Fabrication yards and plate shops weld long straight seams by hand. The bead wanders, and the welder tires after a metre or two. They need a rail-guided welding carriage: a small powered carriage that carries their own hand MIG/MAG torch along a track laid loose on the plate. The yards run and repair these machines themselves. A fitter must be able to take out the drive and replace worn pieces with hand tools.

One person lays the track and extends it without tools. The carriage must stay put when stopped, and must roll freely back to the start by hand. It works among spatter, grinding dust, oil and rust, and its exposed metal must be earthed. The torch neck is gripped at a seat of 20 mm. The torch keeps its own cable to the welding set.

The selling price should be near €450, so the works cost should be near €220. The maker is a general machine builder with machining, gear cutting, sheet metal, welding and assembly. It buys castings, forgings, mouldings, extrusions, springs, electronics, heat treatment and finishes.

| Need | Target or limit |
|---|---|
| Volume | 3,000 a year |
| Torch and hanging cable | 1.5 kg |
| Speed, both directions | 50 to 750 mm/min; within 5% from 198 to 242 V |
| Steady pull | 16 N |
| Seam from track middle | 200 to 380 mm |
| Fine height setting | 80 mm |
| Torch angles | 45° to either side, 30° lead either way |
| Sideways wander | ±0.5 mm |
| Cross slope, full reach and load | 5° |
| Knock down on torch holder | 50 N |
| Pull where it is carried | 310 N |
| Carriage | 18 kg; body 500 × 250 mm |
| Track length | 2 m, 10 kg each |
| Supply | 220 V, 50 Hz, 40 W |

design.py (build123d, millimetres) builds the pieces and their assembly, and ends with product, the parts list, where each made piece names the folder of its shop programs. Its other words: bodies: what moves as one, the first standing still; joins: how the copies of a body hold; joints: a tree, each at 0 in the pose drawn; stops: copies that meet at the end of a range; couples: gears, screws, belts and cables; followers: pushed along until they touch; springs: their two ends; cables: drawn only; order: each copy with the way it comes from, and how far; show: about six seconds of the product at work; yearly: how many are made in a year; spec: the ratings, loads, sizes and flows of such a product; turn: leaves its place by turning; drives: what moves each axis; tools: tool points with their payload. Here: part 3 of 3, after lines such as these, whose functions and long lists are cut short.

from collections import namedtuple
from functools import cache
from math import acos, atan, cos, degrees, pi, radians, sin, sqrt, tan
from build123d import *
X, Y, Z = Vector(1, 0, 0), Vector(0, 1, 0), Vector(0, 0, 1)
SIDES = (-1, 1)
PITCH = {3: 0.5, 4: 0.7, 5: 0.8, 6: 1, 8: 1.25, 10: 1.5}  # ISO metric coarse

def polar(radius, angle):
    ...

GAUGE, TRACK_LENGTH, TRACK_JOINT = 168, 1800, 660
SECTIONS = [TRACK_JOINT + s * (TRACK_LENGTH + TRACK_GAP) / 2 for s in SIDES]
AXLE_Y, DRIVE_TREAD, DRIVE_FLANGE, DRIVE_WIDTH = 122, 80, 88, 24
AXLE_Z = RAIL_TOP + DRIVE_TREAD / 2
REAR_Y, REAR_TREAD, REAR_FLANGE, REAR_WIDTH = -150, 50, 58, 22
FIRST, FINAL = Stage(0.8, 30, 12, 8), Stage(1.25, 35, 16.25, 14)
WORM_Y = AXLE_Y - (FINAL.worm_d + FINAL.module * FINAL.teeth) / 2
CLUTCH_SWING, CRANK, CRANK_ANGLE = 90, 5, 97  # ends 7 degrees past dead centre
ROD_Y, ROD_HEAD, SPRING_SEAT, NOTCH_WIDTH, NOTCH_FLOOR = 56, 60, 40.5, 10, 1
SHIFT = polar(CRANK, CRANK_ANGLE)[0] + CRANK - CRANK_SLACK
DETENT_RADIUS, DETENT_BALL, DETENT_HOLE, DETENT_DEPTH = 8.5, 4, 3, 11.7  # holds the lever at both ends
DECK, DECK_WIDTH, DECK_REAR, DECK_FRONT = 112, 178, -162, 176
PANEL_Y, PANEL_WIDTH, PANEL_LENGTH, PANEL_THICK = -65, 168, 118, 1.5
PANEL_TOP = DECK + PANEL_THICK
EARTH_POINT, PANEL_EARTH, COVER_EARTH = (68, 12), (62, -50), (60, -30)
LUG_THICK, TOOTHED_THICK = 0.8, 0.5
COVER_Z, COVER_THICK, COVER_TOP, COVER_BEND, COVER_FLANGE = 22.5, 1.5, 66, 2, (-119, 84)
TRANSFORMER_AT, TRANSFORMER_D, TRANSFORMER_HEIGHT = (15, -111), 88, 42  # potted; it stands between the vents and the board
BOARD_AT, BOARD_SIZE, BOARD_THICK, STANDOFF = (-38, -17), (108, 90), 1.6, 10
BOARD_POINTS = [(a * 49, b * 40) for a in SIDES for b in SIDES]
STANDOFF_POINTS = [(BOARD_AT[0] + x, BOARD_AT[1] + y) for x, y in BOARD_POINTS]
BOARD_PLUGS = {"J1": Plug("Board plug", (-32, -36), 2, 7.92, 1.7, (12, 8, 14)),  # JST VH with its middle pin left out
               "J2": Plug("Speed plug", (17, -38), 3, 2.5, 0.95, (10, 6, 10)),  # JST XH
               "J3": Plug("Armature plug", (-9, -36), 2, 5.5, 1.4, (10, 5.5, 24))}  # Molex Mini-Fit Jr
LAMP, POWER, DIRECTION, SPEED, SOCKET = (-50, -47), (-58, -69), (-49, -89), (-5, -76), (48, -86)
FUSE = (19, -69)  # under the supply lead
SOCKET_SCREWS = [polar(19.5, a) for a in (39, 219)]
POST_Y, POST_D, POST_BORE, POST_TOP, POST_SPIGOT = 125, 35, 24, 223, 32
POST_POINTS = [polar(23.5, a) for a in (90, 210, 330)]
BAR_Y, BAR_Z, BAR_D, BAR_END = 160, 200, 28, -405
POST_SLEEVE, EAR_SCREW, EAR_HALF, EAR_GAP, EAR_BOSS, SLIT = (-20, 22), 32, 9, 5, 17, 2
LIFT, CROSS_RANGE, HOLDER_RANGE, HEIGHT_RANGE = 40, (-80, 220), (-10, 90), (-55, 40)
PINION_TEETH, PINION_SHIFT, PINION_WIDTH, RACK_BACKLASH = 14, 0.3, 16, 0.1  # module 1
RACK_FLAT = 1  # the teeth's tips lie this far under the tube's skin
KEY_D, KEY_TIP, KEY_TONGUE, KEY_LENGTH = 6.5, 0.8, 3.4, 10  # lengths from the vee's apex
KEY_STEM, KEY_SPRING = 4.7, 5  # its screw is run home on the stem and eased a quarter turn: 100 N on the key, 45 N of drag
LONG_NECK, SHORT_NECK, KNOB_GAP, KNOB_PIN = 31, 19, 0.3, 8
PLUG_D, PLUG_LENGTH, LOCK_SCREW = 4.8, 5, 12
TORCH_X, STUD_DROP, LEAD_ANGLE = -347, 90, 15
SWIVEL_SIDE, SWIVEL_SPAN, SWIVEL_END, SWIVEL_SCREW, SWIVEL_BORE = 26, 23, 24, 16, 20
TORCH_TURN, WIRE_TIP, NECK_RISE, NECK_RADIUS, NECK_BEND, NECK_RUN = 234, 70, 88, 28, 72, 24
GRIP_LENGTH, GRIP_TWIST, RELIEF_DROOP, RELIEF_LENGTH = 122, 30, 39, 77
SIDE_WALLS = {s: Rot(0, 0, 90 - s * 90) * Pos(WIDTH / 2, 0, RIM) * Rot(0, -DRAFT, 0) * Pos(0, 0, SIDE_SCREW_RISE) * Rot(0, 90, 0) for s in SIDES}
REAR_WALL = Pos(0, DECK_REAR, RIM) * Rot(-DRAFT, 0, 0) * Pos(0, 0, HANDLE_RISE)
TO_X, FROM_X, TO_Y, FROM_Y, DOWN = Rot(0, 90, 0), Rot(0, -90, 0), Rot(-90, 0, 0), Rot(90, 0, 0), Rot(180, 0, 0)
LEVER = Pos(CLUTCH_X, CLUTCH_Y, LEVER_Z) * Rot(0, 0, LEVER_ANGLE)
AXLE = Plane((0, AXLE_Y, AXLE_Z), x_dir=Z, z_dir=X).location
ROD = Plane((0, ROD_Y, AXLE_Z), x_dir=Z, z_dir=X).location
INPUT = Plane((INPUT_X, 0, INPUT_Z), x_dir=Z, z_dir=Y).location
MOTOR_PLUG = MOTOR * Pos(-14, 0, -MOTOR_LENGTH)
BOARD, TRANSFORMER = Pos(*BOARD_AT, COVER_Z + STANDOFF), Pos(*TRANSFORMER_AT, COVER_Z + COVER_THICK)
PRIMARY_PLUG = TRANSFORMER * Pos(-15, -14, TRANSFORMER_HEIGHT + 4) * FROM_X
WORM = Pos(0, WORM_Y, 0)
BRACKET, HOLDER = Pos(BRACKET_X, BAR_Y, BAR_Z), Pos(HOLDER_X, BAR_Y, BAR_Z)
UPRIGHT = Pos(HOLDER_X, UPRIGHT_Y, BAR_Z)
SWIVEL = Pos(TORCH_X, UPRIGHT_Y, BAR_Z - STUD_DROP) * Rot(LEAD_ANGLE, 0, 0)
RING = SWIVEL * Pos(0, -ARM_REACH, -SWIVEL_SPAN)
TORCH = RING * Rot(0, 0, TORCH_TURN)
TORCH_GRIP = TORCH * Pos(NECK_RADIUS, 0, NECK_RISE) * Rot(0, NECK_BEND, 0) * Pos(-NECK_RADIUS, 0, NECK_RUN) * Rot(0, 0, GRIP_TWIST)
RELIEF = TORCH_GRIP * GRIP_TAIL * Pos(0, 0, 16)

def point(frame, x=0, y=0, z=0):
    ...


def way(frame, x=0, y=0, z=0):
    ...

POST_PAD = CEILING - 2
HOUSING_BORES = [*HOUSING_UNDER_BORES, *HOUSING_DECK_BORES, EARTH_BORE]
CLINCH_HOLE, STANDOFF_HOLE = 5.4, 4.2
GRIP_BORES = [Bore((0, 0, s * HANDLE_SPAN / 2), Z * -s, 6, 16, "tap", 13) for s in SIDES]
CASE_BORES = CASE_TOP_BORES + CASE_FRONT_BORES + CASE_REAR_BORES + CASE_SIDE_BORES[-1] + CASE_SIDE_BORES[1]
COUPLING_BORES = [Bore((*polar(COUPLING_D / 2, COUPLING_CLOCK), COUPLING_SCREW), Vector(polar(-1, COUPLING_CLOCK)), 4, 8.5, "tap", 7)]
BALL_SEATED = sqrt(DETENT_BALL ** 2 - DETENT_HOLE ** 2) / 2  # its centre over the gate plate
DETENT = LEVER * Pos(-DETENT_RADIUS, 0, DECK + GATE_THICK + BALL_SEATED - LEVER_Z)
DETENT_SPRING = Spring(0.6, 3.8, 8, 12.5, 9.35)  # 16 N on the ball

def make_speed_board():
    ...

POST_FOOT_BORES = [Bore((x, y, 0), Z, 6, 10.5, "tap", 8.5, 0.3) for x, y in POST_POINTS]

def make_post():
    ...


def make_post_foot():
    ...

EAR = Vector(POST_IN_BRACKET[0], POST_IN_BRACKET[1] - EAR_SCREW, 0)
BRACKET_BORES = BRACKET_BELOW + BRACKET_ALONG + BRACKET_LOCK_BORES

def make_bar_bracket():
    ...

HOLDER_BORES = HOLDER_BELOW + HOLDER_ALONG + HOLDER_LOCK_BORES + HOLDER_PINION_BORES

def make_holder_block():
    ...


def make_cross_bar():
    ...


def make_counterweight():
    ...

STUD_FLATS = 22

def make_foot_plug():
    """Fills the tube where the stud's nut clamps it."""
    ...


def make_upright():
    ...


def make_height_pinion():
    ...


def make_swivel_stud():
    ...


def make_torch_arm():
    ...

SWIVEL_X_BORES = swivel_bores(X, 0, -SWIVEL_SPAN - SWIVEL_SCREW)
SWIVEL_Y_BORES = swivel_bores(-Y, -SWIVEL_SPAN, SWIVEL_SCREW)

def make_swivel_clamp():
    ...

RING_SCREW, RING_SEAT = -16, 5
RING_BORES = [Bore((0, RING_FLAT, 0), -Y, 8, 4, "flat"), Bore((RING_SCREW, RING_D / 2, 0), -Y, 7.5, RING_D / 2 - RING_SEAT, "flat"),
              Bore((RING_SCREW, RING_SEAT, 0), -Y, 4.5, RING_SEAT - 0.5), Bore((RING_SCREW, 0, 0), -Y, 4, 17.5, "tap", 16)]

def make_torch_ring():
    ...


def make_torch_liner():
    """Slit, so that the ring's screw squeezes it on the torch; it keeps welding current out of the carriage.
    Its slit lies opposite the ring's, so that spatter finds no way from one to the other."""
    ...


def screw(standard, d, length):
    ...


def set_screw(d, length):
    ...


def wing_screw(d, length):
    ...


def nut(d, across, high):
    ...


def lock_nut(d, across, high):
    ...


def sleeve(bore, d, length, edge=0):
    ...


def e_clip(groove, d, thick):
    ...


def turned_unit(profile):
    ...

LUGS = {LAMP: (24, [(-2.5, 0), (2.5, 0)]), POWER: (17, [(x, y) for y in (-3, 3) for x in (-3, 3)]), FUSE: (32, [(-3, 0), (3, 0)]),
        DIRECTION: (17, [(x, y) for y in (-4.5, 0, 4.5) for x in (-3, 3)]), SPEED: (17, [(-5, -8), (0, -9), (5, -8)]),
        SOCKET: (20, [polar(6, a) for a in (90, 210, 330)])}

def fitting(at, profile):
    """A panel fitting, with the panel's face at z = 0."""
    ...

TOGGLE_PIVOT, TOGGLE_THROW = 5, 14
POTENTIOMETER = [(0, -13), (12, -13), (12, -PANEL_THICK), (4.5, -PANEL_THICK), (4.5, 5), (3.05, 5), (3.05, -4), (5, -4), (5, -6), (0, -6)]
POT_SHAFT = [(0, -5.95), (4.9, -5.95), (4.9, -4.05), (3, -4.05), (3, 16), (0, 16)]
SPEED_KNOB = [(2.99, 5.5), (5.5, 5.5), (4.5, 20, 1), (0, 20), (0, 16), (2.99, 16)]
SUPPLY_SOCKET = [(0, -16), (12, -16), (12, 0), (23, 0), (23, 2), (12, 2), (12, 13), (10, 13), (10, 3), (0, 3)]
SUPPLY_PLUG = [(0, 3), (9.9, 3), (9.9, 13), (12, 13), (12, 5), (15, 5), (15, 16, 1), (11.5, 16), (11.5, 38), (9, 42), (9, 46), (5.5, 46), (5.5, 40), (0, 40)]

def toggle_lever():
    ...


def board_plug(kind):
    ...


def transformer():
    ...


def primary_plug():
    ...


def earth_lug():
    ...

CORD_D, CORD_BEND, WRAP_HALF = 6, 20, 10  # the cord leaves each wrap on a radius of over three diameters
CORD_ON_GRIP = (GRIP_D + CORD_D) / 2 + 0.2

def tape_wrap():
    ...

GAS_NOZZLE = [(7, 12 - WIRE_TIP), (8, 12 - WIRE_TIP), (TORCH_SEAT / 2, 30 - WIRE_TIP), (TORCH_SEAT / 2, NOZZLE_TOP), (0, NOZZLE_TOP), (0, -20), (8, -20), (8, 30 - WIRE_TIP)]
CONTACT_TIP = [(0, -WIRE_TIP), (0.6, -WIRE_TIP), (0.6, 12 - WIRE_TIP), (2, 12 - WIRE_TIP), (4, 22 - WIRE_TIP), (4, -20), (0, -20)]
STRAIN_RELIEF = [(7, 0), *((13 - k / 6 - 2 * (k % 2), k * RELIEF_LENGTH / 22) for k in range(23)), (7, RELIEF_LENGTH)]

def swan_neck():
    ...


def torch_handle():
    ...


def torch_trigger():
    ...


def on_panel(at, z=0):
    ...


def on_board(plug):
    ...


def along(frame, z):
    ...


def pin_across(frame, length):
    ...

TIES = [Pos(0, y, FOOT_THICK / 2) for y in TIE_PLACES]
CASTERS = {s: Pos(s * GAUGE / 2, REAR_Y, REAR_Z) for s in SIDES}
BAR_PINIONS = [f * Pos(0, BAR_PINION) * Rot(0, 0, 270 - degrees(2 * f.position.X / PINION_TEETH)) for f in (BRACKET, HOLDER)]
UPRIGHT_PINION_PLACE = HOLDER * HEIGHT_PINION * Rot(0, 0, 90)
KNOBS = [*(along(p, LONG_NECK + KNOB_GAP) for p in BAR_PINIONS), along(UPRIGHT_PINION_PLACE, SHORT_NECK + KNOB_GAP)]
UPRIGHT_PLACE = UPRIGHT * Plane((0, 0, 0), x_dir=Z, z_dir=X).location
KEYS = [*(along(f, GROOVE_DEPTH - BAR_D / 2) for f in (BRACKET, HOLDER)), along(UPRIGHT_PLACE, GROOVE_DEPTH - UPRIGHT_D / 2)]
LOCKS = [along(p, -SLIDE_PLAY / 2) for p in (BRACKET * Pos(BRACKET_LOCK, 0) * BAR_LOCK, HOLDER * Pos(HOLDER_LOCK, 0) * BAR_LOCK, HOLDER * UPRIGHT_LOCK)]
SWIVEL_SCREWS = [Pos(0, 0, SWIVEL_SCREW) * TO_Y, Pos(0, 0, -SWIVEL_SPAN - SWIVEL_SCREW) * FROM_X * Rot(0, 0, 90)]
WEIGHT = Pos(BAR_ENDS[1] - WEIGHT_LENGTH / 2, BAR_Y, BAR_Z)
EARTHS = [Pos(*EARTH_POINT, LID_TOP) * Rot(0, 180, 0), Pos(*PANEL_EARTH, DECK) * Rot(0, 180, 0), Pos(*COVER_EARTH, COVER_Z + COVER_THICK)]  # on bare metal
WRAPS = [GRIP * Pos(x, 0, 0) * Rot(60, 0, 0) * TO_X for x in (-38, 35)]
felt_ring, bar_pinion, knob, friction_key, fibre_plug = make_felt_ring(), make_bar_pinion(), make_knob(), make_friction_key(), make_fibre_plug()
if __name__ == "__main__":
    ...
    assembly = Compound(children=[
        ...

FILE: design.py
        on_panel(POWER, TOGGLE_PIVOT) * Rot(0, -TOGGLE_THROW, 0) * toggle_lever(),  # Power toggle-1
        on_panel(DIRECTION, TOGGLE_PIVOT) * Rot(-TOGGLE_THROW, 0, 0) * toggle_lever(),  # Direction toggle-1
        *[on_panel(p) * nut(6, 10, 3) for p in (POWER, DIRECTION)],  # Switch nut
        on_panel(SPEED) * fitting(SPEED, POTENTIOMETER),  # Potentiometer-1
        on_panel(SPEED) * turned_unit(POT_SHAFT),  # Potentiometer shaft-1
        on_panel(SPEED) * nut(9, 12, 2),  # Potentiometer nut-1
        on_panel(SPEED) * turned_unit(SPEED_KNOB),  # Speed knob-1
        on_panel(SOCKET) * fitting(SOCKET, SUPPLY_SOCKET),  # Supply socket-1
        *[on_panel(SOCKET, 2) * Pos(p) * screw("ISO7045", 3, 8) for p in SOCKET_SCREWS],  # Socket screw
        *[on_panel(SOCKET, -PANEL_THICK) * Pos(p) * DOWN * nut(3, 5.5, 2.4) for p in SOCKET_SCREWS],  # Socket nut
        on_panel(SOCKET) * turned_unit(SUPPLY_PLUG),  # Supply plug-1
        *[p * tape_wrap() for p in WRAPS],  # Tape wrap
        *[p * sleeve(0, 4, 10, 0.2) for p in (on_panel(PANEL_EARTH) * DOWN, Pos(*COVER_EARTH, COVER_Z))],  # Earth stud
        *[p * earth_lug() for p in EARTHS],  # Earth lug
        *[along(p, LUG_THICK) * sleeve(4.3, 8, TOOTHED_THICK) for p in EARTHS],  # Toothed washer
        along(EARTHS[0], LUG_THICK + TOOTHED_THICK) * screw("ISO7045", 4, 8),  # Earth screw-1
        *[along(p, LUG_THICK + TOOTHED_THICK) * nut(4, 7, 3.2) for p in EARTHS[1:]],  # Earth nut
        TRANSFORMER * transformer(),  # Transformer-1
        PRIMARY_PLUG * primary_plug(),  # Transformer plug-1
        along(TRANSFORMER, -COVER_THICK) * DOWN * screw("ISO7380", 6, 12),  # Transformer screw-1
        *[Pos(x, y, COVER_Z) * sleeve(3, STANDOFF_HOLE, STANDOFF) for x, y in STANDOFF_POINTS],  # Standoff
        BOARD * make_speed_board(),  # Speed board-1
        *[BOARD * Pos(x, y, BOARD_THICK) * screw("ISO7045", 3, 6) for x, y in BOARD_POINTS],  # Board screw
        on_board("J1") * board_plug(BOARD_PLUGS["J1"]),  # Board plug-1
        on_board("J2") * board_plug(BOARD_PLUGS["J2"]),  # Speed plug-1
        on_board("J3") * board_plug(BOARD_PLUGS["J3"]),  # Armature plug-1
        Pos(0, POST_Y, DECK) * make_post_foot(),  # Post foot-1
        Pos(0, POST_Y, 0) * make_post(),  # Post-1
        *[Pos(x, POST_Y + y, POST_PAD) * DOWN * screw("ISO4762", 6, 12) for x, y in POST_POINTS],  # Post screw
        BRACKET * make_bar_bracket(),  # Bar bracket-1
        along(BRACKET * Pos(EAR) * FROM_X, EAR_HALF) * wing_screw(8, 25),  # Post wing screw-1
        Pos(0, BAR_Y, BAR_Z) * make_cross_bar(),  # Cross bar-1
        WEIGHT * TO_X * make_counterweight(),  # Counterweight-1
        along(WEIGHT * TO_Y, BAR_D / 2 - RACK_FLAT + 16) * set_screw(8, 16),  # Weight screw-1
        HOLDER * make_holder_block(),  # Holder block-1
        UPRIGHT_PLACE * make_upright(),  # Upright-1
        *[p * bar_pinion for p in BAR_PINIONS],  # Bar pinion
        UPRIGHT_PINION_PLACE * make_height_pinion(),  # Height pinion-1
        *[p * knob for p in KNOBS],  # Knob
        *[pin_across(along(p, KNOB_PIN), 12) * sleeve(1.8, 3, 12, 0.2) for p in KNOBS],  # Knob pin
        *[p * friction_key for p in KEYS],  # Friction key
        *[along(p, -KEY_LENGTH - KEY_SPRING) * sleeve(3.2, 6, KEY_SPRING) for p in KEYS],  # Key spring
        *[along(p, -KEY_LENGTH - KEY_SPRING - 8) * DOWN * set_screw(8, 8) for p in KEYS],  # Key screw
        *[p * fibre_plug for p in LOCKS],  # Fibre plug
        *[along(p, PLUG_LENGTH + LOCK_SCREW) * wing_screw(6, LOCK_SCREW) for p in LOCKS],  # Lock wing screw
        along(UPRIGHT, -STUD_DROP) * make_foot_plug(),  # Foot plug-1
        UPRIGHT * Pos(0, 0, -STUD_DROP) * FROM_X * make_swivel_stud(),  # Swivel stud-1
        UPRIGHT * Pos(STUD_FLATS / 2, 0, -STUD_DROP) * TO_X * sleeve(8.4, 16, 1.6),  # Stud washer-1
        UPRIGHT * Pos(STUD_FLATS / 2 + 1.6, 0, -STUD_DROP) * TO_X * lock_nut(8, 13, 6.8),  # Stud nut-1
        SWIVEL * make_swivel_clamp(),  # Swivel clamp-1
        *[along(SWIVEL * p, SWIVEL_SIDE / 2) * wing_screw(8, 25) for p in SWIVEL_SCREWS],  # Swivel wing screw
        *[along(SWIVEL * p, SWIVEL_SIDE / 2 + 0.1) * e_clip(12, 23, 1.3) for p in (FROM_X, Pos(0, 0, -SWIVEL_SPAN) * TO_Y)],  # Swivel clip
        SWIVEL * Pos(0, 0, -SWIVEL_SPAN) * TO_Y * make_torch_arm(),  # Torch arm-1
        RING * make_torch_ring(),  # Torch ring-1
        RING * Rot(0, 0, 180) * make_torch_liner(),  # Torch liner-1
        RING * Pos(RING_SCREW, RING_SEAT) * TO_Y * screw("ISO4762", 4, 12),  # Torch screw-1
        TORCH * turned_unit(GAS_NOZZLE),  # Gas nozzle-1
        TORCH * turned_unit(CONTACT_TIP),  # Contact tip-1
        TORCH * swan_neck(),  # Swan neck-1
        TORCH_GRIP * torch_handle(),  # Torch handle-1
        TORCH_GRIP * torch_trigger(),  # Torch trigger-1
        RELIEF * turned_unit(STRAIN_RELIEF),  # Strain relief-1
    ])


# ================================================================ Product

def copies(name, *numbers):
    """copies("Pin", 3) gives Pin-1 to Pin-3, copies("Pin", 3, 4) Pin-3 and Pin-4."""
    return [f"{name}-{k}" for k in range(numbers[0] if len(numbers) > 1 else 1, numbers[-1] + 1)]


def thread(male, d, start, end, pitch=None):
    return {"male": male, "d": d, "pitch": pitch or PITCH[d], "from": list(start), "to": list(end)}


def tapped(bores):
    return [thread(False, b.d, Vector(b.at), Vector(b.at) + b.along * b.thread) for b in bores if b.kind == "tap"]


def on_axis(male, d, z0, z1, pitch=None):
    return [thread(male, d, (0, 0, z0), (0, 0, z1), pitch)]


def put(names, toward=None, travel=30, **more):
    step = {"put": [names] if isinstance(names, str) else names, **more}
    return step if toward is None else {**step, "from": list(toward), "travel": travel}


def group(name, *steps):
    return {"group": name, "steps": list(steps)}


def joint(name, kind, on, moves, at, axis, span=None, **more):
    return {"name": name, "type": kind, "on": on, "moves": moves, "at": list(at), "axis": list(axis), **({"range": list(span)} if span else {}), **more}


def cable(d, finish, *points, start=None, end=None, body="carriage"):
    """A point that is given as an Axis also sets the cable's direction there."""
    held = {k: p.direction for k, p in enumerate(points) if isinstance(p, Axis)}
    points = [p.position if k in held else Vector(p) for k, p in enumerate(points)]
    ways = [held.get(k, points[min(k + 1, len(points) - 1)] - points[max(k - 1, 0)]) for k in range(len(points))]
    ways[0], ways[-1] = start or ways[0], end or ways[-1]
    return {"d": d, "finish": finish, "through": [[body, list(p), list(w.normalized())] for p, w in zip(points, ways)]}


def cord_bend(wrap, side, toward, angles):
    """The supply cord's arc beyond the outer end of a tape wrap."""
    centre = wrap * Pos(0, CORD_ON_GRIP, side * WRAP_HALF) * Rot(0, 0, toward) * Pos(CORD_BEND, 0)
    return [Axis.Z.located(centre * Rot(0, a, 0) * Pos(-CORD_BEND, 0)) for a in angles]


def lug(at, k):
    depth, places = LUGS[at]
    return point(on_panel(at, -depth), *places[k])


def pole(plug, k):
    kind = BOARD_PLUGS[plug]
    return tuple(point(on_board(plug), (k - (kind.poles - 1) / 2) * kind.pitch, 0, kind.size[2]))


def wire(colour, *points, start=-Z, end=Z, d=2):
    return cable(d, f"{colour} plastic", *points, start=start, end=end)


def looped(colour, start, end, lane, **size):
    """A wire from the panel to the board, with a loop toward the rear, so that panel or cover come away far enough to unplug it."""
    return wire(colour, start, (lane, -104, 88), (lane, -130, 86), (lane, -143, 74), (lane, -130, 62), (lane, -88, 64), (end[0], end[1] - 9, end[2] + 12), end, end=-Z, **size)


S235, FREE, C45, DC01, A380 = "mild steel S235", "free-cutting steel 11SMnPb30", "steel C45", "steel DC01", "aluminium A380"
CREAM, GREY, DARK, RUST, PLATED, BLACK = "#d6d3c0 paint", "#a9adb0 paint", "#3b4042 paint", "#a9805f paint", "zinc steel", "blackened steel"
MADE = {
    "Rail foot": (S235, RUST), "Rail rib": (S235, RUST), "Tie": (S235, RUST), "End tie": (S235, RUST), "Fishplate": (S235, RUST),
    "Housing": (A380, CREAM), "Bottom cover": ("galvanised steel DX51D", PLATED), "Heat shield": ("galvanised steel DX51D", PLATED),
    "Panel": ("aluminium 5052-H32", "#d5d7d8 paint"), "Left handle arm": (S235, CREAM), "Right handle arm": (S235, CREAM), "Grip": ("aluminium 6063-T6", "aluminium"),
    "Caster fork": (DC01, PLATED), "Wheel pin": (FREE, BLACK), "Rear wheel": (FREE, BLACK), "Guiding rear wheel": (FREE, BLACK),
    "Drive wheel": (FREE, BLACK), "Guiding drive wheel": (FREE, BLACK), "Axle": (C45, "steel"),
    "Gear case": ("aluminium A356", "aluminium"), "Gear lid": (A380, "aluminium"), "Gasket": ("card", "card"), "Felt ring": ("felt", "felt"),
    "Bearing cap": (DC01, PLATED), "Thrust ring": (S235, "steel"), "Worm spacer": (FREE, "steel"), "Coupling": (FREE, BLACK),
    "Coupling disc": ("acetal (POM)", "white plastic"), "Bearing carrier": ("aluminium 6061-T6", "aluminium"), "Detent spring": ("spring steel", "steel"),
    "Input worm": (C45, "steel"), "Final worm": (C45, "steel"), "First worm wheel": ("phosphor bronze", "bronze"), "Final worm wheel": ("phosphor bronze", "bronze"),
    "Dog": (C45, "steel"), "Shift fork": (S235, "steel"), "Fork hub": (S235, "steel"), "Shift rod": (FREE, BLACK), "Clutch spring": ("spring steel", "steel"),
    "Clutch spindle": (FREE, BLACK), "Clutch lever": (A380, CREAM), "Gate plate": (S235, CREAM), "Speed board": ("FR4", "green plastic"),
    "Post": (S235, CREAM), "Post foot": (FREE, CREAM), "Bar bracket": (A380, GREY), "Holder block": (A380, DARK),
    "Cross bar": (S235, "chrome"), "Counterweight": (FREE, PLATED), "Upright": (S235, BLACK), "Bar pinion": (C45, BLACK), "Height pinion": (C45, BLACK), "Knob": ("zinc", "chrome"),
    "Friction key": ("brass C360", "brass"), "Fibre plug": ("phenolic laminate", "brown plastic"), "Foot plug": (FREE, BLACK),
    "Swivel stud": (FREE, BLACK), "Swivel clamp": ("aluminium 6061-T6", "black anodised"), "Torch arm": (S235, BLACK), "Torch ring": (S235, BLACK),
    "Torch liner": ("phenolic laminate", "#3a2c24 plastic"),
}
SECTION_PIECES = {"Rail foot": 2, "Rail rib": 2, "Tie": len(TIES), "End tie": 1, "Fishplate": 1}
FAR_PIECES = {f"Far {name.lower()}": name for name in SECTION_PIECES}
TRACK = [[copies(name, n) for name, n in zip(names, SECTION_PIECES.values())] for names in (SECTION_PIECES, FAR_PIECES)]
THREADS = {
    "Housing": tapped(HOUSING_BORES), "Gear case": tapped(CASE_BORES), "Grip": tapped(GRIP_BORES), "Coupling": tapped(COUPLING_BORES),
    "Post foot": tapped(POST_FOOT_BORES), "Bar bracket": tapped(BRACKET_BORES), "Holder block": tapped(HOLDER_BORES),
    "Swivel clamp": tapped(SWIVEL_X_BORES + SWIVEL_Y_BORES), "Torch ring": tapped(RING_BORES),
}

STANDARD = {
    "Earth stud": "STUD M4x10", "Earth nut": "ISO4032 M4", "Track pin": "ISO2338 8x10", "Detent ball": "BALL 4",
    "Carrier screw": "ISO4762 M4x10", "Transformer screw": "ISO7380 M6x12",
    "Clinch nut": "CLINCH M4", "Standoff": "STANDOFF M3x10", "Shield screw": "ISO7045 M4x16", "Cover screw": "ISO7045 M4x10", "Earth screw": "ISO7045 M4x8",
    "Panel screw": "ISO7045 M4x10", "Gate screw": "ISO7045 M3x8", "Socket screw": "ISO7045 M3x8", "Board screw": "ISO7045 M3x6",
    "Grip screw": "ISO7380 M6x12", "Handle screw": "ISO7380 M6x16", "Caster screw": "ISO4017 M8x16", "Torch screw": "ISO4762 M4x12",
    "Lid screw": "ISO4762 M4x12", "Cap screw": "ISO4762 M4x12", "Motor screw": "ISO4762 M4x12", "Drive screw": "ISO4762 M6x25", "Post screw": "ISO4762 M6x12",
    "Coupling screw": "ISO4026 M4x5", "Key screw": "ISO4026 M8x8", "Weight screw": "ISO4026 M8x16", "Handle nut": "ISO7040 M6", "Wheel nut": "ISO7040 M8", "Stud nut": "ISO7040 M8",
    "Socket nut": "ISO4032 M3", "Lamp nut": "ISO4035 M10x0.75", "Fuse nut": "ISO4035 M12x1", "Switch nut": "ISO4035 M6x0.75",
    "Wheel washer": "ISO7089 M8", "Stud washer": "ISO7089 M8", "Pin clip": "DIN6799 8", "Axle clip": "DIN6799 12", "Swivel clip": "DIN6799 12",
    "Worm bearing inner": "BEARING 608", "Worm bearing outer": "BEARING 608", "Axle bearing inner": "BEARING 6002", "Axle bearing outer": "BEARING 6002",
}
MOTOR_UNIT, TORCH_UNIT = "brushed permanent-magnet DC motor 110 V 24 W 3600 rpm with two-pole plug", "MIG/MAG hand torch 350 A with cable"
POWER_UNIT, DIRECTION_UNIT = "toggle switch two-pole on-off 250 V 3 A", "toggle switch two-pole on-off-on 250 V 3 A"
POT_UNIT = "potentiometer 24 mm 4k7 linear 2 W with insulated 6 mm shaft"
TRANSFORMER_UNIT = "potted toroidal isolating transformer 220 V to 90 V 80 VA with thermal fuse, M6 insert and three-pole primary plug"
UNITS = {  # name, material, finish, grams, threads
    "Motor": (MOTOR_UNIT, "steel", "dark grey paint", 950), "Motor rotor": (MOTOR_UNIT, "steel", "steel", 420),
    "Motor plug": (MOTOR_UNIT, "PA6", "white plastic", 2),
    "Transformer": (TRANSFORMER_UNIT, "PBT-GF30", "black plastic", 1050, on_axis(False, 6, 0, 14)), "Transformer plug": (TRANSFORMER_UNIT, "PA6", "white plastic", 4),
    "Spindle bush": ("sintered bronze bush 10x14x25", "sintered bronze", "bronze", 12.5),
    "Wheel bush": ("sintered bronze bush 10x14x22", "sintered bronze", "bronze", 11), "Shield spacer": ("spacer 4.3x8x5", "steel", PLATED, 1.4),
    "Worm key": ("parallel key DIN 6885 A 3x3x10", "steel", "steel", 0.7), "Dog key": ("parallel key DIN 6885 A 5x5x20", "steel", "steel", 3.7),
    "Wheel key": ("parallel key DIN 6885 A 3x3x12", "steel", "steel", 0.8),
    "Fork pin": ("spring pin ISO 8752 3x16", "spring steel", BLACK, 0.6), "Lever pin": ("spring pin ISO 8752 3x24", "spring steel", BLACK, 0.9),
    "Stop pin": ("spring pin ISO 8752 3x8", "spring steel", BLACK, 0.3), "Knob pin": ("spring pin ISO 8752 3x12", "spring steel", BLACK, 0.4),
    "Key spring": ("disc spring stack 6x3.2x0.3, fourteen in series, free height 6.3", "spring steel", BLACK, 0.7),
    "Lid dowel": ("grooved pin ISO 8741 4x16", "steel", "steel", 1.6), "Crank pin": ("grooved pin ISO 8741 4x18", "steel", "steel", 1.8),
    "Caster pin": ("spring pin ISO 8752 4x12", "spring steel", BLACK, 0.7),
    "Post wing screw": ("wing screw DIN 316 M8x25", "steel", PLATED, 21, on_axis(True, 8, 0, -25)),
    "Lock wing screw": ("wing screw DIN 316 M6x12", "steel", PLATED, 7.5, on_axis(True, 6, 0, -LOCK_SCREW)),
    "Swivel wing screw": ("wing screw DIN 316 M8x25", "steel", BLACK, 21, on_axis(True, 8, 0, -25)),
    "Lamp": ("neon indicator lamp 220 V 0.2 W with resistor", "PC", "#d8365a plastic", 4, on_axis(True, 10, 0, -10, 0.75)),
    "Fuse holder": ("panel fuse holder with fuse 5x20 250 V T 0.5 A", "bakelite", "black plastic", 7, on_axis(True, 12, 0, -12, 1)),
    "Power switch": (POWER_UNIT, "bakelite", "chrome", 5, on_axis(True, 6, -1.5, 7, 0.75)), "Power toggle": (POWER_UNIT, "brass", "chrome", 1),
    "Direction switch": (DIRECTION_UNIT, "bakelite", "chrome", 5, on_axis(True, 6, -1.5, 7, 0.75)), "Direction toggle": (DIRECTION_UNIT, "brass", "chrome", 1),
    "Potentiometer": (POT_UNIT, "steel", PLATED, 16, on_axis(True, 9, -1.5, 5, 0.75)), "Potentiometer shaft": (POT_UNIT, "PA6", "black plastic", 1),
    "Potentiometer nut": ("panel nut M9x0.75", "steel", PLATED, 0.8, on_axis(False, 9, 0, 2, 0.75)),
    "Speed knob": ("push-on knob 11 mm for a splined 6 mm shaft", "ABS", "dark grey plastic", 1),
    "Supply socket": ("round three-pole panel inlet 250 V 10 A with flange", "zinc", "aluminium", 45, on_axis(True, 24, 4, 13, 1)),
    "Supply plug": ("round three-pole locking cable plug 250 V 10 A with cord clamp", "zinc", "grey paint", 55, on_axis(False, 24, 5, 13, 1)),
    "Board plug": ("JST VH two-pole connector, header with latching plug, 250 V 10 A", "PA6", "white plastic", 1.5),
    "Speed plug": ("JST XH three-pole connector, header with plug, 250 V 3 A", "PA6", "white plastic", 0.6),
    "Armature plug": ("Molex Mini-Fit Jr two-pole connector, header with latching plug, 600 V 9 A", "PA6", "white plastic", 2),
    "Toothed washer": ("toothed lock washer DIN 6797 A 4.3", "spring steel", PLATED, 0.1),
    "Earth lug": ("crimp ring terminal M4", "copper", "tin", 1), "Tape wrap": ("PVC insulating tape 20 mm", "PVC", "#ee5560 plastic", 5),
    "Gas nozzle": (TORCH_UNIT, "copper", "#4a403c paint", 55), "Contact tip": (TORCH_UNIT, "copper", "copper", 14),
    "Swan neck": (TORCH_UNIT, "brass", "#33383a plastic", 170), "Torch handle": (TORCH_UNIT, "PA6-GF30", "#b4484e plastic", 260),
    "Torch trigger": (TORCH_UNIT, "PA6-GF30", "#5a2c2c plastic", 5), "Strain relief": (TORCH_UNIT, "rubber", "#4b5352 plastic", 30),
}

KNOB_FEED = radians(PINION_TEETH / 2)  # mm a degree: 44 a turn
TRAVEL = (SECTIONS[0] - TRACK_LENGTH / 2 - REAR_Y + 40, SECTIONS[1] + TRACK_LENGTH / 2 - AXLE_Y - 48)
RAISED = {"height knob": HEIGHT_RANGE[1] / KNOB_FEED}  # the torch then passes the housing
SWIVEL_AXIS, TORCH_AXIS = way(SWIVEL, y=1), way(SWIVEL, z=1)
PLUGS = [f"{plug.name}-1" for plug in BOARD_PLUGS.values()]
MOTOR_LEADS = [tuple(point(MOTOR_PLUG, s * 4, 0, -10)) for s in SIDES]
PRIMARY_LEADS = [point(PRIMARY_PLUG, 0, s * 6) for s in SIDES]
SECONDARY_LEADS = [point(TRANSFORMER, *polar(TRANSFORMER_D / 2, a), 22) for a in (158, 150)]
EARTH_ENDS = [point(p, 0, -16, LUG_THICK / 2) for p in EARTHS]
PLUG_MOUTH = point(on_panel(SOCKET, 40))
UNTAPED = [Vector(12, -128, 171), Vector(-1, -149, 151)]
TAPE_ENDS = [Axis(p, UNTAPED[1] - UNTAPED[0]) for p in UNTAPED]
ON_GRIP = cord_bend(WRAPS[0], -1, 135, range(-180, 1, 30)) + cord_bend(WRAPS[1], 1, 185, range(0, 91, 30))


def knob_range(span, sense=1):
    return sorted(sense * v / KNOB_FEED for v in span)


def bearing(kind, k):
    return [f"{kind} bearing inner-{k}", f"{kind} bearing outer-{k}"]


def track_section(k):
    """It is welded in a jig that takes the fishplate by its pins, the end tie by its holes, and the ribs by their flanks."""
    feet, ribs, ties, end_tie, plate = TRACK[k - 1]
    return [group(f"fishplate {k}", put(plate), put(copies("Track pin", 2 * k - 1, 2 * k), Z)),
            group(f"track {k}", put(feet), put(ties + end_tie, Z), put(f"@fishplate {k}", Z), put(ribs, Z))]


def carrier_steps(k, out):
    return [put(f"@carrier {k}", out, 70), put(copies("Carrier screw", 4 * k - 3, 4 * k), out)]


def toggle_steps(k, name, lean):
    return [put([f"{name} switch-1", f"{name} toggle-1"], path=[list(Z * -8.6), list(Z * -16 - lean * 4)]),
            put(f"Switch nut-{k}", path=[list(Z * 7.1), list(Z * 16 + lean * 4)])]


def caster(k, wheel, out):
    return [group(f"rear wheel {k}", put(wheel), put(f"Wheel bush-{k}", out)),
            group(f"caster {k}", put(f"Caster fork-{k}"), put(f"@rear wheel {k}", -Z, 60), put(f"Wheel pin-{k}", out, 40), put(f"Pin clip-{k}", Z))]


product = {
    "name": "Rail-guided welding carriage",
    "yearly": 3000,
    "pieces": {
        **{name: {"folder": name.lower().replace(" ", "_"), "material": material, "finish": finish, **({"threads": THREADS[name]} if name in THREADS else {})}
           for name, (material, finish) in MADE.items()},
        **{name: {"folder": like.lower().replace(" ", "_"), "material": S235, "finish": "#8f9490 paint"} for name, like in FAR_PIECES.items()},
        **{name: {"bought": size} for name, size in STANDARD.items()},
        **{name: dict(zip(("bought", "material", "finish", "grams", "threads"), unit)) for name, unit in UNITS.items()},
    },
    "bodies": {
        "track": [*(c for section in TRACK for kind in section for c in kind), *copies("Track pin", 4)],
        "carriage": ["Housing-1", "Bottom cover-1", *copies("Clinch nut", 4), "Heat shield-1", *copies("Shield spacer", 2), *copies("Shield screw", 2),
                     *copies("Cover screw", 2), "Left handle arm-1", "Right handle arm-1", "Grip-1", *copies("Grip screw", 2), *copies("Handle screw", 2),
                     *copies("Handle nut", 2), *copies("Caster fork", 2), *copies("Caster screw", 2), *copies("Caster pin", 2), *copies("Wheel pin", 2), *copies("Pin clip", 2),
                     "Gear case-1", "Gasket-1", "Gear lid-1", *copies("Lid dowel", 2), *copies("Lid screw", 4), *copies("Drive screw", 4),
                     *copies("Bearing carrier", 2), *copies("Carrier screw", 8), "Spindle bush-1", "Transformer-1", "Transformer plug-1", "Transformer screw-1",
                     *copies("Worm bearing outer", 4), *copies("Axle bearing outer", 2), *copies("Felt ring", 2), "Thrust ring-1", "Bearing cap-1",
                     *copies("Cap screw", 2), "Motor-1", "Motor plug-1", *copies("Motor screw", 4), "Clutch spring-1", "Gate plate-1", *copies("Gate screw", 2),
                     "Panel-1", *copies("Panel screw", 4), "Lamp-1", "Lamp nut-1", "Fuse holder-1", "Fuse nut-1", "Power switch-1", "Direction switch-1",
                     *copies("Switch nut", 2), "Potentiometer-1", "Potentiometer nut-1", "Supply socket-1", *copies("Socket screw", 2), *copies("Socket nut", 2),
                     "Supply plug-1", *copies("Tape wrap", 2), *copies("Earth lug", 3), *copies("Toothed washer", 3), "Earth screw-1", *copies("Earth stud", 2),
                     *copies("Earth nut", 2), *copies("Standoff", 4), "Speed board-1", *copies("Board screw", 4), *PLUGS, "Post foot-1", "Post-1", *copies("Post screw", 3)],
        "axle": ["Axle-1", *copies("Axle clip", 3), "Dog key-1", *copies("Wheel key", 2), "Guiding drive wheel-1", "Drive wheel-1",
                 *copies("Wheel washer", 2), *copies("Wheel nut", 2), *copies("Axle bearing inner", 2)],
        "final wheel": ["Final worm wheel-1"],
        "final worm": ["Final worm-1", "Worm key-1", "First worm wheel-1", "Worm spacer-1", *copies("Worm bearing inner", 3, 4)],
        "rotor": ["Motor rotor-1", *copies("Coupling", 2), "Coupling disc-1", *copies("Coupling screw", 2), "Input worm-1", *copies("Worm bearing inner", 2)],
        "left rear wheel": ["Guiding rear wheel-1", "Wheel bush-1"],
        "right rear wheel": ["Rear wheel-1", "Wheel bush-2"],
        "clutch lever": ["Clutch spindle-1", "Crank pin-1", "Clutch lever-1", "Lever pin-1", "Stop pin-1", "Detent spring-1"],
        "detent": ["Detent ball-1"],
        "fork": ["Shift rod-1", "Shift fork-1", "Fork hub-1", "Fork pin-1"],
        "dog": ["Dog-1"],
        "power toggle": ["Power toggle-1"], "direction toggle": ["Direction toggle-1"], "speed knob": ["Potentiometer shaft-1", "Speed knob-1"],
        "bracket": ["Bar bracket-1", "Post wing screw-1", "Friction key-1", "Key spring-1", "Key screw-1", "Fibre plug-1", "Lock wing screw-1"],
        "bar": ["Cross bar-1", "Counterweight-1", "Weight screw-1"],
        "holder": ["Holder block-1", *copies("Friction key", 2, 3), *copies("Key spring", 2, 3), *copies("Key screw", 2, 3), *copies("Fibre plug", 2, 3),
                   *copies("Lock wing screw", 2, 3)],
        "upright": ["Upright-1", "Foot plug-1", "Swivel stud-1", "Stud washer-1", "Stud nut-1", "Swivel clip-1"],
        "cross knob": ["Bar pinion-1", "Knob-1", "Knob pin-1"],
        "holder knob": ["Bar pinion-2", "Knob-2", "Knob pin-2"],
        "height knob": ["Height pinion-1", "Knob-3", "Knob pin-3"],
        "swivel": ["Swivel clamp-1", *copies("Swivel wing screw", 2)],
        "torch": ["Torch arm-1", "Swivel clip-2", "Torch ring-1", "Torch liner-1", "Torch screw-1", "Gas nozzle-1", "Contact tip-1", "Swan neck-1",
                  "Torch handle-1", "Torch trigger-1", "Strain relief-1"],
    },
    # Set screws, caster screws and all screws in the drive are set with removable thread locker, which also seals those that enter the case.
    "joins": [
        *([rib, foot, "weld"] for feet, ribs, *_ in TRACK for rib, foot in zip(ribs, feet)),  # MAG stitches, clear of the wheels' flanges
        *([c, foot, "weld"] for feet, _, ties, end, _ in TRACK for c in ties + end for foot in feet),  # MAG butt welds
        *([plate[0], ties[0], "weld"] for _, _, ties, _, plate in TRACK),  # MAG fillet
        *([f"Track pin-{k}", "Fishplate-1" if k < 3 else "Far fishplate-1", "press"] for k in range(1, 5)),
        *([c, "Bottom cover-1", "press"] for c in (*copies("Clinch nut", 4), *copies("Standoff", 4), "Earth stud-2")),
        *([c, "Housing-1", "press"] for c in copies("Caster pin", 2)), ["Spindle bush-1", "Gear lid-1", "press"],
        ["Earth stud-1", "Panel-1", "press"], ["Wheel bush-1", "Guiding rear wheel-1", "press"], ["Wheel bush-2", "Rear wheel-1", "press"],
        *([c, "Gear case-1", "press"] for c in copies("Lid dowel", 2)),
        *([f"Worm bearing inner-{k}", "Input worm-1" if k < 3 else "Final worm-1", "press"] for k in range(1, 5)),
        *([c, "Axle-1", "press"] for c in copies("Axle bearing inner", 2)),
        ["Shift fork-1", "Fork hub-1", "weld"], ["Torch arm-1", "Torch ring-1", "weld"],  # TIG fillets
        ["Fork pin-1", "Fork hub-1", "press"], ["Crank pin-1", "Clutch spindle-1", "press"],
        ["Lever pin-1", "Clutch spindle-1", "press"], ["Stop pin-1", "Clutch lever-1", "press"],
        *([f"Knob pin-{k}", pinion, "press"] for k, pinion in enumerate(("Bar pinion-1", "Bar pinion-2", "Height pinion-1"), 1)),
        ["Post-1", "Post foot-1", "glue"], ["Speed knob-1", "Potentiometer shaft-1", "press"],
        *([c, "Speed board-1", "solder"] for c in PLUGS),
        *([c, "Grip-1", "glue"] for c in copies("Tape wrap", 2)),
        ["Torch ring-1", "Torch liner-1", "clamp"], ["Torch liner-1", "Swan neck-1", "clamp"],
    ],
    "joints": [
        # The track has no end stops; the range ends short of where a wheel would leave it.
        joint("travel", "slide", "track", "carriage", AXLE.position, Y, TRAVEL, lifts_off=True),
        joint("axle", "hinge", "carriage", "axle", AXLE.position, X),
        joint("final wheel", "hinge", "carriage", "final wheel", AXLE.position, X),
        joint("final worm", "hinge", "carriage", "final worm", point(WORM, z=AXLE_Z), Z),
        joint("rotor", "hinge", "carriage", "rotor", point(INPUT, z=WORM_Y), Y),
        # On a track the rear wheels must run straight, so each fork is pinned and has no swivel.
        joint("left rear wheel", "hinge", "carriage", "left rear wheel", CASTERS[-1].position, X),
        joint("right rear wheel", "hinge", "carriage", "right rear wheel", CASTERS[1].position, X),
        joint("clutch", "hinge", "carriage", "clutch lever", LEVER.position, Z, (0, CLUTCH_SWING), holds_by=["Detent ball-1", "Gate plate-1"]),
        joint("detent", "slide", "clutch lever", "detent", DETENT.position, Z, (0, DETENT_BALL / 2 - BALL_SEATED)),
        joint("fork", "slide", "carriage", "fork", ROD.position, X, (-SHIFT, 0)),
        joint("dog", "slide", "axle", "dog", AXLE.position, X, (-SHIFT, 0)),
        joint("power", "hinge", "carriage", "power toggle", point(on_panel(POWER, TOGGLE_PIVOT)), Y, (0, 2 * TOGGLE_THROW), holds_by=["Power switch-1", "Power toggle-1"]),
        joint("direction", "hinge", "carriage", "direction toggle", point(on_panel(DIRECTION, TOGGLE_PIVOT)), X, (0, 2 * TOGGLE_THROW),
              holds_by=["Direction switch-1", "Direction toggle-1"]),
        joint("speed", "hinge", "carriage", "speed knob", point(on_panel(SPEED)), Z, (-150, 150)),
        # The bracket swings all round and lifts off the post. Full reach with the full payload is for a bar across the track only.
        joint("post", "turn-slide", "carriage", "bracket", (0, POST_Y, BAR_Z), Z, range={"slide": [-LIFT, 0], "turn": [-180, 180]},
              after={**RAISED, "cross knob": knob_range(CROSS_RANGE)[0]}, holds_by=["Bar bracket-1", "Post-1"], comes_out=True),
        joint("cross knob", "hinge", "bracket", "cross knob", BAR_PINIONS[0].position, Z, knob_range(CROSS_RANGE), after=RAISED),
        joint("cross slide", "slide", "bracket", "bar", BRACKET.position, X, CROSS_RANGE, holds_by=["Fibre plug-1", "Cross bar-1"]),
        joint("holder slide", "slide", "bar", "holder", HOLDER.position, X, HOLDER_RANGE, holds_by=["Fibre plug-2", "Cross bar-1"]),
        joint("holder knob", "hinge", "holder", "holder knob", BAR_PINIONS[1].position, Z, knob_range(HOLDER_RANGE, -1)),
        # The lower half of its travel brings a tilted torch back down to the plate.
        joint("height knob", "hinge", "holder", "height knob", UPRIGHT_PINION_PLACE.position, X, knob_range(HEIGHT_RANGE), after={"lead angle": -50, "work angle": -30},
              holds_by=["Fibre plug-3", "Upright-1"]),
        joint("torch height", "slide", "holder", "upright", UPRIGHT.position, Z, HEIGHT_RANGE, holds_by=["Fibre plug-3", "Upright-1"]),
        # Both angles are set in split clamps, without stops.
        joint("lead angle", "hinge", "upright", "swivel", SWIVEL.position, X, (-45 - LEAD_ANGLE, 45 - LEAD_ANGLE), after={**RAISED, "work angle": 60},
              holds_by=["Swivel clamp-1", "Swivel stud-1"]),
        joint("work angle", "hinge", "swivel", "torch", point(SWIVEL, z=-SWIVEL_SPAN), SWIVEL_AXIS, (-45, 112), holds_by=["Swivel clamp-1", "Torch arm-1"]),
    ],
    "stops": [
        *({"joint": "clutch", "at": at, "between": ["Stop pin-1", "Gate plate-1"]} for at in (0, CLUTCH_SWING)),
        *({"joint": "cross slide", "at": at, "between": ["Friction key-1", "Cross bar-1"]} for at in CROSS_RANGE),
        *({"joint": "holder slide", "at": at, "between": ["Friction key-2", "Cross bar-1"]} for at in HOLDER_RANGE),
        *({"joint": "torch height", "at": at, "between": ["Friction key-3", "Upright-1"]} for at in HEIGHT_RANGE),
    ],
    "couples": [
        {"follows": "axle", "drive": "travel", "between": ["Guiding drive wheel-1", "Rail rib-1"], "friction": True},
        {"follows": "left rear wheel", "drive": "travel", "between": ["Guiding rear wheel-1", "Rail rib-1"], "friction": True},
        {"follows": "right rear wheel", "drive": "travel", "between": ["Rear wheel-1", "Rail rib-2"], "friction": True},
        {"follows": "dog", "drive": "fork", "ratio": 1, "between": ["Dog-1", "Shift fork-1"]},
        {"follows": "final wheel", "drive": "axle", "ratio": 1, "between": ["Final worm wheel-1", "Dog-1"]},
        {"follows": "final worm", "drive": "final wheel", "ratio": FINAL.teeth, "between": ["Final worm-1", "Final worm wheel-1"]},
        {"follows": "rotor", "drive": "final worm", "ratio": -FIRST.teeth, "between": ["Input worm-1", "First worm wheel-1"]},
        {"follows": "cross slide", "drive": "cross knob", "ratio": KNOB_FEED, "between": ["Cross bar-1", "Bar pinion-1"]},
        {"follows": "holder slide", "drive": "holder knob", "ratio": -KNOB_FEED, "between": ["Cross bar-1", "Bar pinion-2"]},
        {"follows": "torch height", "drive": "height knob", "ratio": KNOB_FEED, "between": ["Upright-1", "Height pinion-1"]},
    ],
    "followers": [{"joint": "fork", "between": ["Shift rod-1", "Crank pin-1"], "toward": 1},
                  {"joint": "detent", "between": ["Detent ball-1", "Gate plate-1"], "toward": -1}],
    "springs": [{"copy": "Clutch spring-1", "from": ["carriage", list(point(ROD, z=SPRING_SEAT))], "to": ["fork", list(point(ROD, z=ROD_HEAD))]},
                {"copy": "Detent spring-1", "from": ["clutch lever", list(point(LEVER, -DETENT_RADIUS, 0, DETENT_DEPTH))],
                 "to": ["detent", list(point(LEVER, -DETENT_RADIUS, 0, DETENT_DEPTH - DETENT_SPRING.fitted))]}],
    # 0.064 N m x 1050 x 25% would give 420 N at the treads, but the wheels slip first. 12.5 mm/s is 750 mm/min, at 3130 rpm.
    # The worms, with leads of 3.8 and 4.4 degrees, lock themselves.
    "drives": [{"joint": "travel", "by": ["Motor-1", "Motor rotor-1"], "rated": 16, "peak": 22, "speed": 12.5, "brake": False}],
    "tools": [{"on": "Torch ring-1", "at": list(point(RING, z=-WIRE_TIP)), "payload_kg": 1.5}],
    # Supply: 220 V 50 Hz, 0.3 A, by the three-core cord, plug and inlet; live through the 0.5 A fuse; both poles through the power switch
    # to the lamp and the transformer. Its floating 90 V, 0.89 A winding feeds J1; the board makes its 125 V and 12 V from it.
    # Armature rail: 9 to 101 V mean, 0.07 to 0.3 A running and limited to 0.7 A, from the board's 1.8 A chopper at J3,
    # through the centre-off direction switch to the motor. Speed: the potentiometer on J2. No two plugs are alike.
    # Earth: inlet to the lugs on housing, panel and bottom cover; the heat shield's screws go into the cover.
    # Wires are 0.5 mm2 (6 A); the potentiometer's are 0.25 mm2, 300 V, to suit their XH contacts.
    # Each pole of a toggle switch lies along its lever's throw: the power switch has live on its front lugs and neutral on its rear ones.
    # The power switch and the direction switch each cut the drive; there is no brake, encoder, sensor or fan.
    # The torch has its own cable to the welding set.
    "cables": [
        # One supply cord, drawn in four lengths for its taped stretches, and ending short of its wall plug
        cable(10, "#ee5560 plastic", PLUG_MOUTH, (34, -101, 181), TAPE_ENDS[0], start=Z),
        cable(CORD_D, "black rubber", *TAPE_ENDS),
        cable(10, "#ee5560 plastic", TAPE_ENDS[1], ON_GRIP[0]),
        cable(CORD_D, "#8d8672 plastic", *ON_GRIP, (54, -242, 121), (36, -256, 97), (31, -265, 58), (29, -325, 14), (33, -390, 4), (36, -480, 3), end=-Y),
        cable(2, "#8d8672 plastic", (48, -110, PANEL_TOP + 1), (42, -122, PANEL_TOP + 1.5), (53, -142, 112), (44, -158, 106), (30, -148, 110), (44, -133, 114)),  # lanyard loop
        cable(14, "#3d4443 plastic", *(point(RELIEF, z=z) for z in (1, RELIEF_LENGTH, RELIEF_LENGTH + 20)), (-469, -241, 60), (-451, -355, 20), (-420, -499, 8),
              (-396, -650, 7), start=way(RELIEF, z=1), body="torch"),
        wire("brown", lug(SOCKET, 0), (44, -78, 76), (30, -72, 72), lug(FUSE, 1)),
        wire("brown", lug(FUSE, 0), (16, -78, 76), (10, -84, 85), (-20, -72, 86), (-48, -66, 84), lug(POWER, 3)),
        wire("blue", lug(SOCKET, 1), (32, -90, 84), (0, -80, 79), (-46, -73, 80), lug(POWER, 1)),
        wire("green", lug(SOCKET, 2), (60, -84, 74), (68, -58, 52), (68, -32, 74), EARTH_ENDS[0], end=Y),
        wire("green", lug(SOCKET, 2), (60, -80, 88), (62, -69, 101), EARTH_ENDS[1], end=Y + Z),
        wire("green", lug(SOCKET, 2), (50, -104, 84), (48, -132, 80), (58, -138, 74), (64, -112, 66), (62, -72, 36), (60, -56, 26), EARTH_ENDS[2], end=Y),
        *(wire(colour, lug(POWER, 2 * k), (lane, -84, 84), (lane, -128, 80), (lane + 12, -136 + 4 * k, 76), (-32, end.Y, 71), end, end=X)
          for k, (colour, lane, end) in enumerate(zip(("blue", "brown"), (-66, -62), PRIMARY_LEADS))),
        wire("brown", lug(POWER, 2), (-53, -58, 80), lug(LAMP, 1)), wire("blue", lug(POWER, 0), (-68, -60, 80), lug(LAMP, 0)),
        *(wire("grey", start, (-54 + 6 * k, -80, 52), (-72 + 8 * k, -62, 58), pole("J1", k), start=Vector(-2, 1), end=-Z) for k, start in enumerate(SECONDARY_LEADS)),
        *(looped("yellow", lug(SPEED, k), pole("J2", k), -40 + 3 * k, d=1.5) for k in range(3)),
        looped("red", lug(DIRECTION, 1), pole("J3", 0), -49), looped("black", lug(DIRECTION, 0), pole("J3", 1), -45),
        wire("red", lug(DIRECTION, 1), (-49, -89, 88), lug(DIRECTION, 4)), wire("black", lug(DIRECTION, 0), (-49, -89, 85), lug(DIRECTION, 5)),
        *(wire(colour, lug(DIRECTION, 2 + k), (-40, -104 + 4 * k, 82), (-22, -134 + 4 * k, 84), (end[0], -126, 84), (end[0], -92, 76), end, end=Y)
          for k, (colour, end) in enumerate(zip(("red", "black"), reversed(MOTOR_LEADS)))),
    ],
    "order": [
        *track_section(1), put("@track 1"), *track_section(2), put("@track 2", Z),
        group("input shaft", put("Input worm-1"), put(bearing("Worm", 1), -Y), put(bearing("Worm", 2), Y), put("Coupling-2", -Y), put("Coupling screw-2", Z)),
        group("motor", put(["Motor-1", "Motor rotor-1", "Motor plug-1"]), put("Coupling-1", Y), put("Coupling screw-1", Z), put("Coupling disc-1", Y)),
        group("worm shaft", put("Final worm-1"), put("Worm key-1", Y), put("First worm wheel-1", Z, 40), put("Worm spacer-1", Z), put(bearing("Worm", 4), Z),
              put(bearing("Worm", 3), -Z)),
        group("fork", put("Fork hub-1"), put("Shift fork-1", -X)),
        group("axle", put("Axle-1"), put("Dog key-1", Z), put("Dog-1", -X, 95), put("Final worm wheel-1", X, 110), put("Axle clip-3", Y, 20),
              put(copies("Axle clip", 2), -Z), put(bearing("Axle", 1), -X, 60), put(bearing("Axle", 2), X, 60)),
        *(group(f"carrier {k}", put(f"Bearing carrier-{k}"), put(f"Felt ring-{k}", X * -s)) for k, s in enumerate(SIDES, 1)),
        group("spindle", put("Clutch spindle-1"), put("Crank pin-1", -Z)),
        group("lid", put("Gear lid-1"), put("Spindle bush-1", -Z), put("@spindle", -Z, 60)),
        group("drive", put("Gear case-1"), put("@input shaft", Y, 120), put("Thrust ring-1", Y), put("Bearing cap-1", Y), put(copies("Cap screw", 2), Y),
              put("@worm shaft", Z, 70, lead=pi * FIRST.teeth * FIRST.worm_d, at=list(WORM.position)),
              put("@axle", -X, 160, lead=pi * FINAL.teeth * FINAL.worm_d, at=list(AXLE.position)), *carrier_steps(2, X), *carrier_steps(1, -X),
              put("@fork", path=[[0, *polar(25, 145)], [0, 0, 60]], turn={"at": list(AXLE.position), "axis": list(X), "angle": -35}),
              put("Clutch spring-1", X), put("Shift rod-1", X, 120), put("Fork pin-1", Z, 60), put("@motor", -Y), put(copies("Motor screw", 4), -Y, 15),
              put(copies("Lid dowel", 2), Z), put("Gasket-1", Z), put("@lid", Z, 50), put(copies("Lid screw", 4), Z),
              put(copies("Wheel key", 2), Z), put("Guiding drive wheel-1", -X, 40), put("Wheel washer-1", -X), put("Wheel nut-1", -X),
              put("Drive wheel-1", X, 40), put("Wheel washer-2", X), put("Wheel nut-2", X)),
        group("post", put("Post foot-1"), put("Post-1", Z)),
        group("handle", put("Grip-1"), put("Left handle arm-1", -X), put("Grip screw-1", -X), put("Right handle arm-1", X), put("Grip screw-2", X)),
        *caster(1, "Guiding rear wheel-1", -X), *caster(2, "Rear wheel-1", X),
        group("lever", put("Clutch lever-1"), put(["Stop pin-1", "Detent spring-1"], -Z)),
        group("panel", put("Panel-1"), put("Earth stud-1", Z), *(put(c, -Z) for c in ("Earth lug-2", "Toothed washer-2", "Earth nut-1")),
              put(["Lamp-1", "Fuse holder-1", "Supply socket-1"], Z, 40), put(["Lamp nut-1", "Fuse nut-1"], -Z, 40),
              put(copies("Socket screw", 2), Z), put(copies("Socket nut", 2), -Z), *toggle_steps(1, "Power", -X), *toggle_steps(2, "Direction", Y),
              put(["Potentiometer-1", "Potentiometer shaft-1"], -Z), put("Potentiometer nut-1", Z), put("Speed knob-1", Z)),
        group("board", put("Speed board-1"), put(PLUGS, Z)),
        group("cover", put("Bottom cover-1"), put(copies("Clinch nut", 2), way(SIDE_WALLS[-1], z=-1)), put(copies("Clinch nut", 3, 4), way(SIDE_WALLS[1], z=-1)),
              put([*copies("Standoff", 4), "Earth stud-2"], -Z), *(put(c, Z) for c in ("Earth lug-3", "Toothed washer-3", "Earth nut-2")),
              put("@board", Z), put(copies("Board screw", 4), Z), put(["Transformer-1", "Transformer plug-1"], Z), put("Transformer screw-1", -Z)),
        group("carriage", put("Housing-1"), put("@post", Z), put(copies("Post screw", 3), -Z, 100),
              put("@handle", -Y), put(copies("Handle screw", 2), way(REAR_WALL, y=-1), 20), put(copies("Handle nut", 2), way(REAR_WALL, y=1), 15),
              put(copies("Caster pin", 2), -Z, 70), put("@caster 1", -Z, 70), put("@caster 2", -Z, 70), put(copies("Caster screw", 2), -Z, 70),
              put("@drive", -Z, 120), put(copies("Drive screw", 4), -Z, 100), *(put(c, -Z, 90) for c in ("Earth lug-1", "Toothed washer-1", "Earth screw-1")),
              put("Gate plate-1", Z), put(copies("Gate screw", 2), Z), put("Detent ball-1", Z), put("@lever", Z), put("Lever pin-1", way(LEVER, y=1)),
              put("@panel", Z, 40), put(copies("Panel screw", 4), Z), put("@cover", -Z, 60), put(copies("Cover screw", 2), way(SIDE_WALLS[1], z=1)),
              *(put(c, way(SIDE_WALLS[-1], z=1)) for c in (copies("Shield spacer", 2), "Heat shield-1", copies("Shield screw", 2)))),
        put("@carriage", Z),
        group("torch arm", put("Torch ring-1"), put("Torch arm-1", SWIVEL_AXIS)),
        group("arm", put("Bar bracket-1"), put("Post wing screw-1", -X), put("Cross bar-1", -X, 350), put("Holder block-1", -X, 130), put("Upright-1", -Z, 130),
              *(put(f"Bar pinion-{k}", -Z, 75) for k in (1, 2)), put("Height pinion-1", X, 60),
              *(step for name in ("Friction key", "Key spring", "Key screw") for step in (put(copies(name, 2), -Z), put(f"{name}-3", -X))),
              *(put(f"{name}-{k}", way(p, z=1)) for k, p in enumerate(LOCKS, 1) for name in ("Fibre plug", "Lock wing screw")),
              *(step for k, p in enumerate(KNOBS, 1) for step in (put(f"Knob-{k}", way(p, z=1)), put(f"Knob pin-{k}", way(p, x=-1), 14))),
              put("Foot plug-1", -Z, 40), put("Swivel stud-1", -X, 40), put("Stud washer-1", X), put("Stud nut-1", X),
              put("Swivel clamp-1", -X), put("Swivel clip-1", -TORCH_AXIS, 20),
              put("@torch arm", -SWIVEL_AXIS), put("Swivel clip-2", -X), put("Swivel wing screw-1", SWIVEL_AXIS), put("Swivel wing screw-2", -X)),
        put("@arm", Z, 60), put("Counterweight-1", X, 80), put("Weight screw-1", Y),
        put("Torch liner-1", TORCH_AXIS),
        put(["Gas nozzle-1", "Contact tip-1", "Swan neck-1", "Torch handle-1", "Torch trigger-1", "Strain relief-1"], TORCH_AXIS, 80),
        put("Torch screw-1", SWIVEL_AXIS, 14), put("Supply plug-1", Z), put(copies("Tape wrap", 2), in_place="wound"),
    ],
    "show": [
        {"move": {"height knob": 300, "post.turn": -12, "clutch": CLUTCH_SWING}, "seconds": 0.8},
        {"move": {"cross knob": 500, "holder knob": -200, "lead angle": -25, "work angle": -25, "post.turn": 0, "travel": -300}, "seconds": 1.2},
        {"move": {"height knob": -250, "clutch": 0}, "seconds": 0.7},
        {"move": {"cross knob": 0, "holder knob": 0, "lead angle": 0, "work angle": 0, "height knob": 100}, "seconds": 1},
        {"move": {"height knob": 0}, "seconds": 0.3},
        {"move": {"travel": 600}, "seconds": 3, "steady": True},
    ],
    "spec": {"grams": 31600, "volts": 220, "watts": 40,
             "loads": [{"on": "Grip-1", "newtons": 310, "way": list(-Y)}, {"on": "Upright-1", "newtons": 50, "way": list(-Z)}]},
}
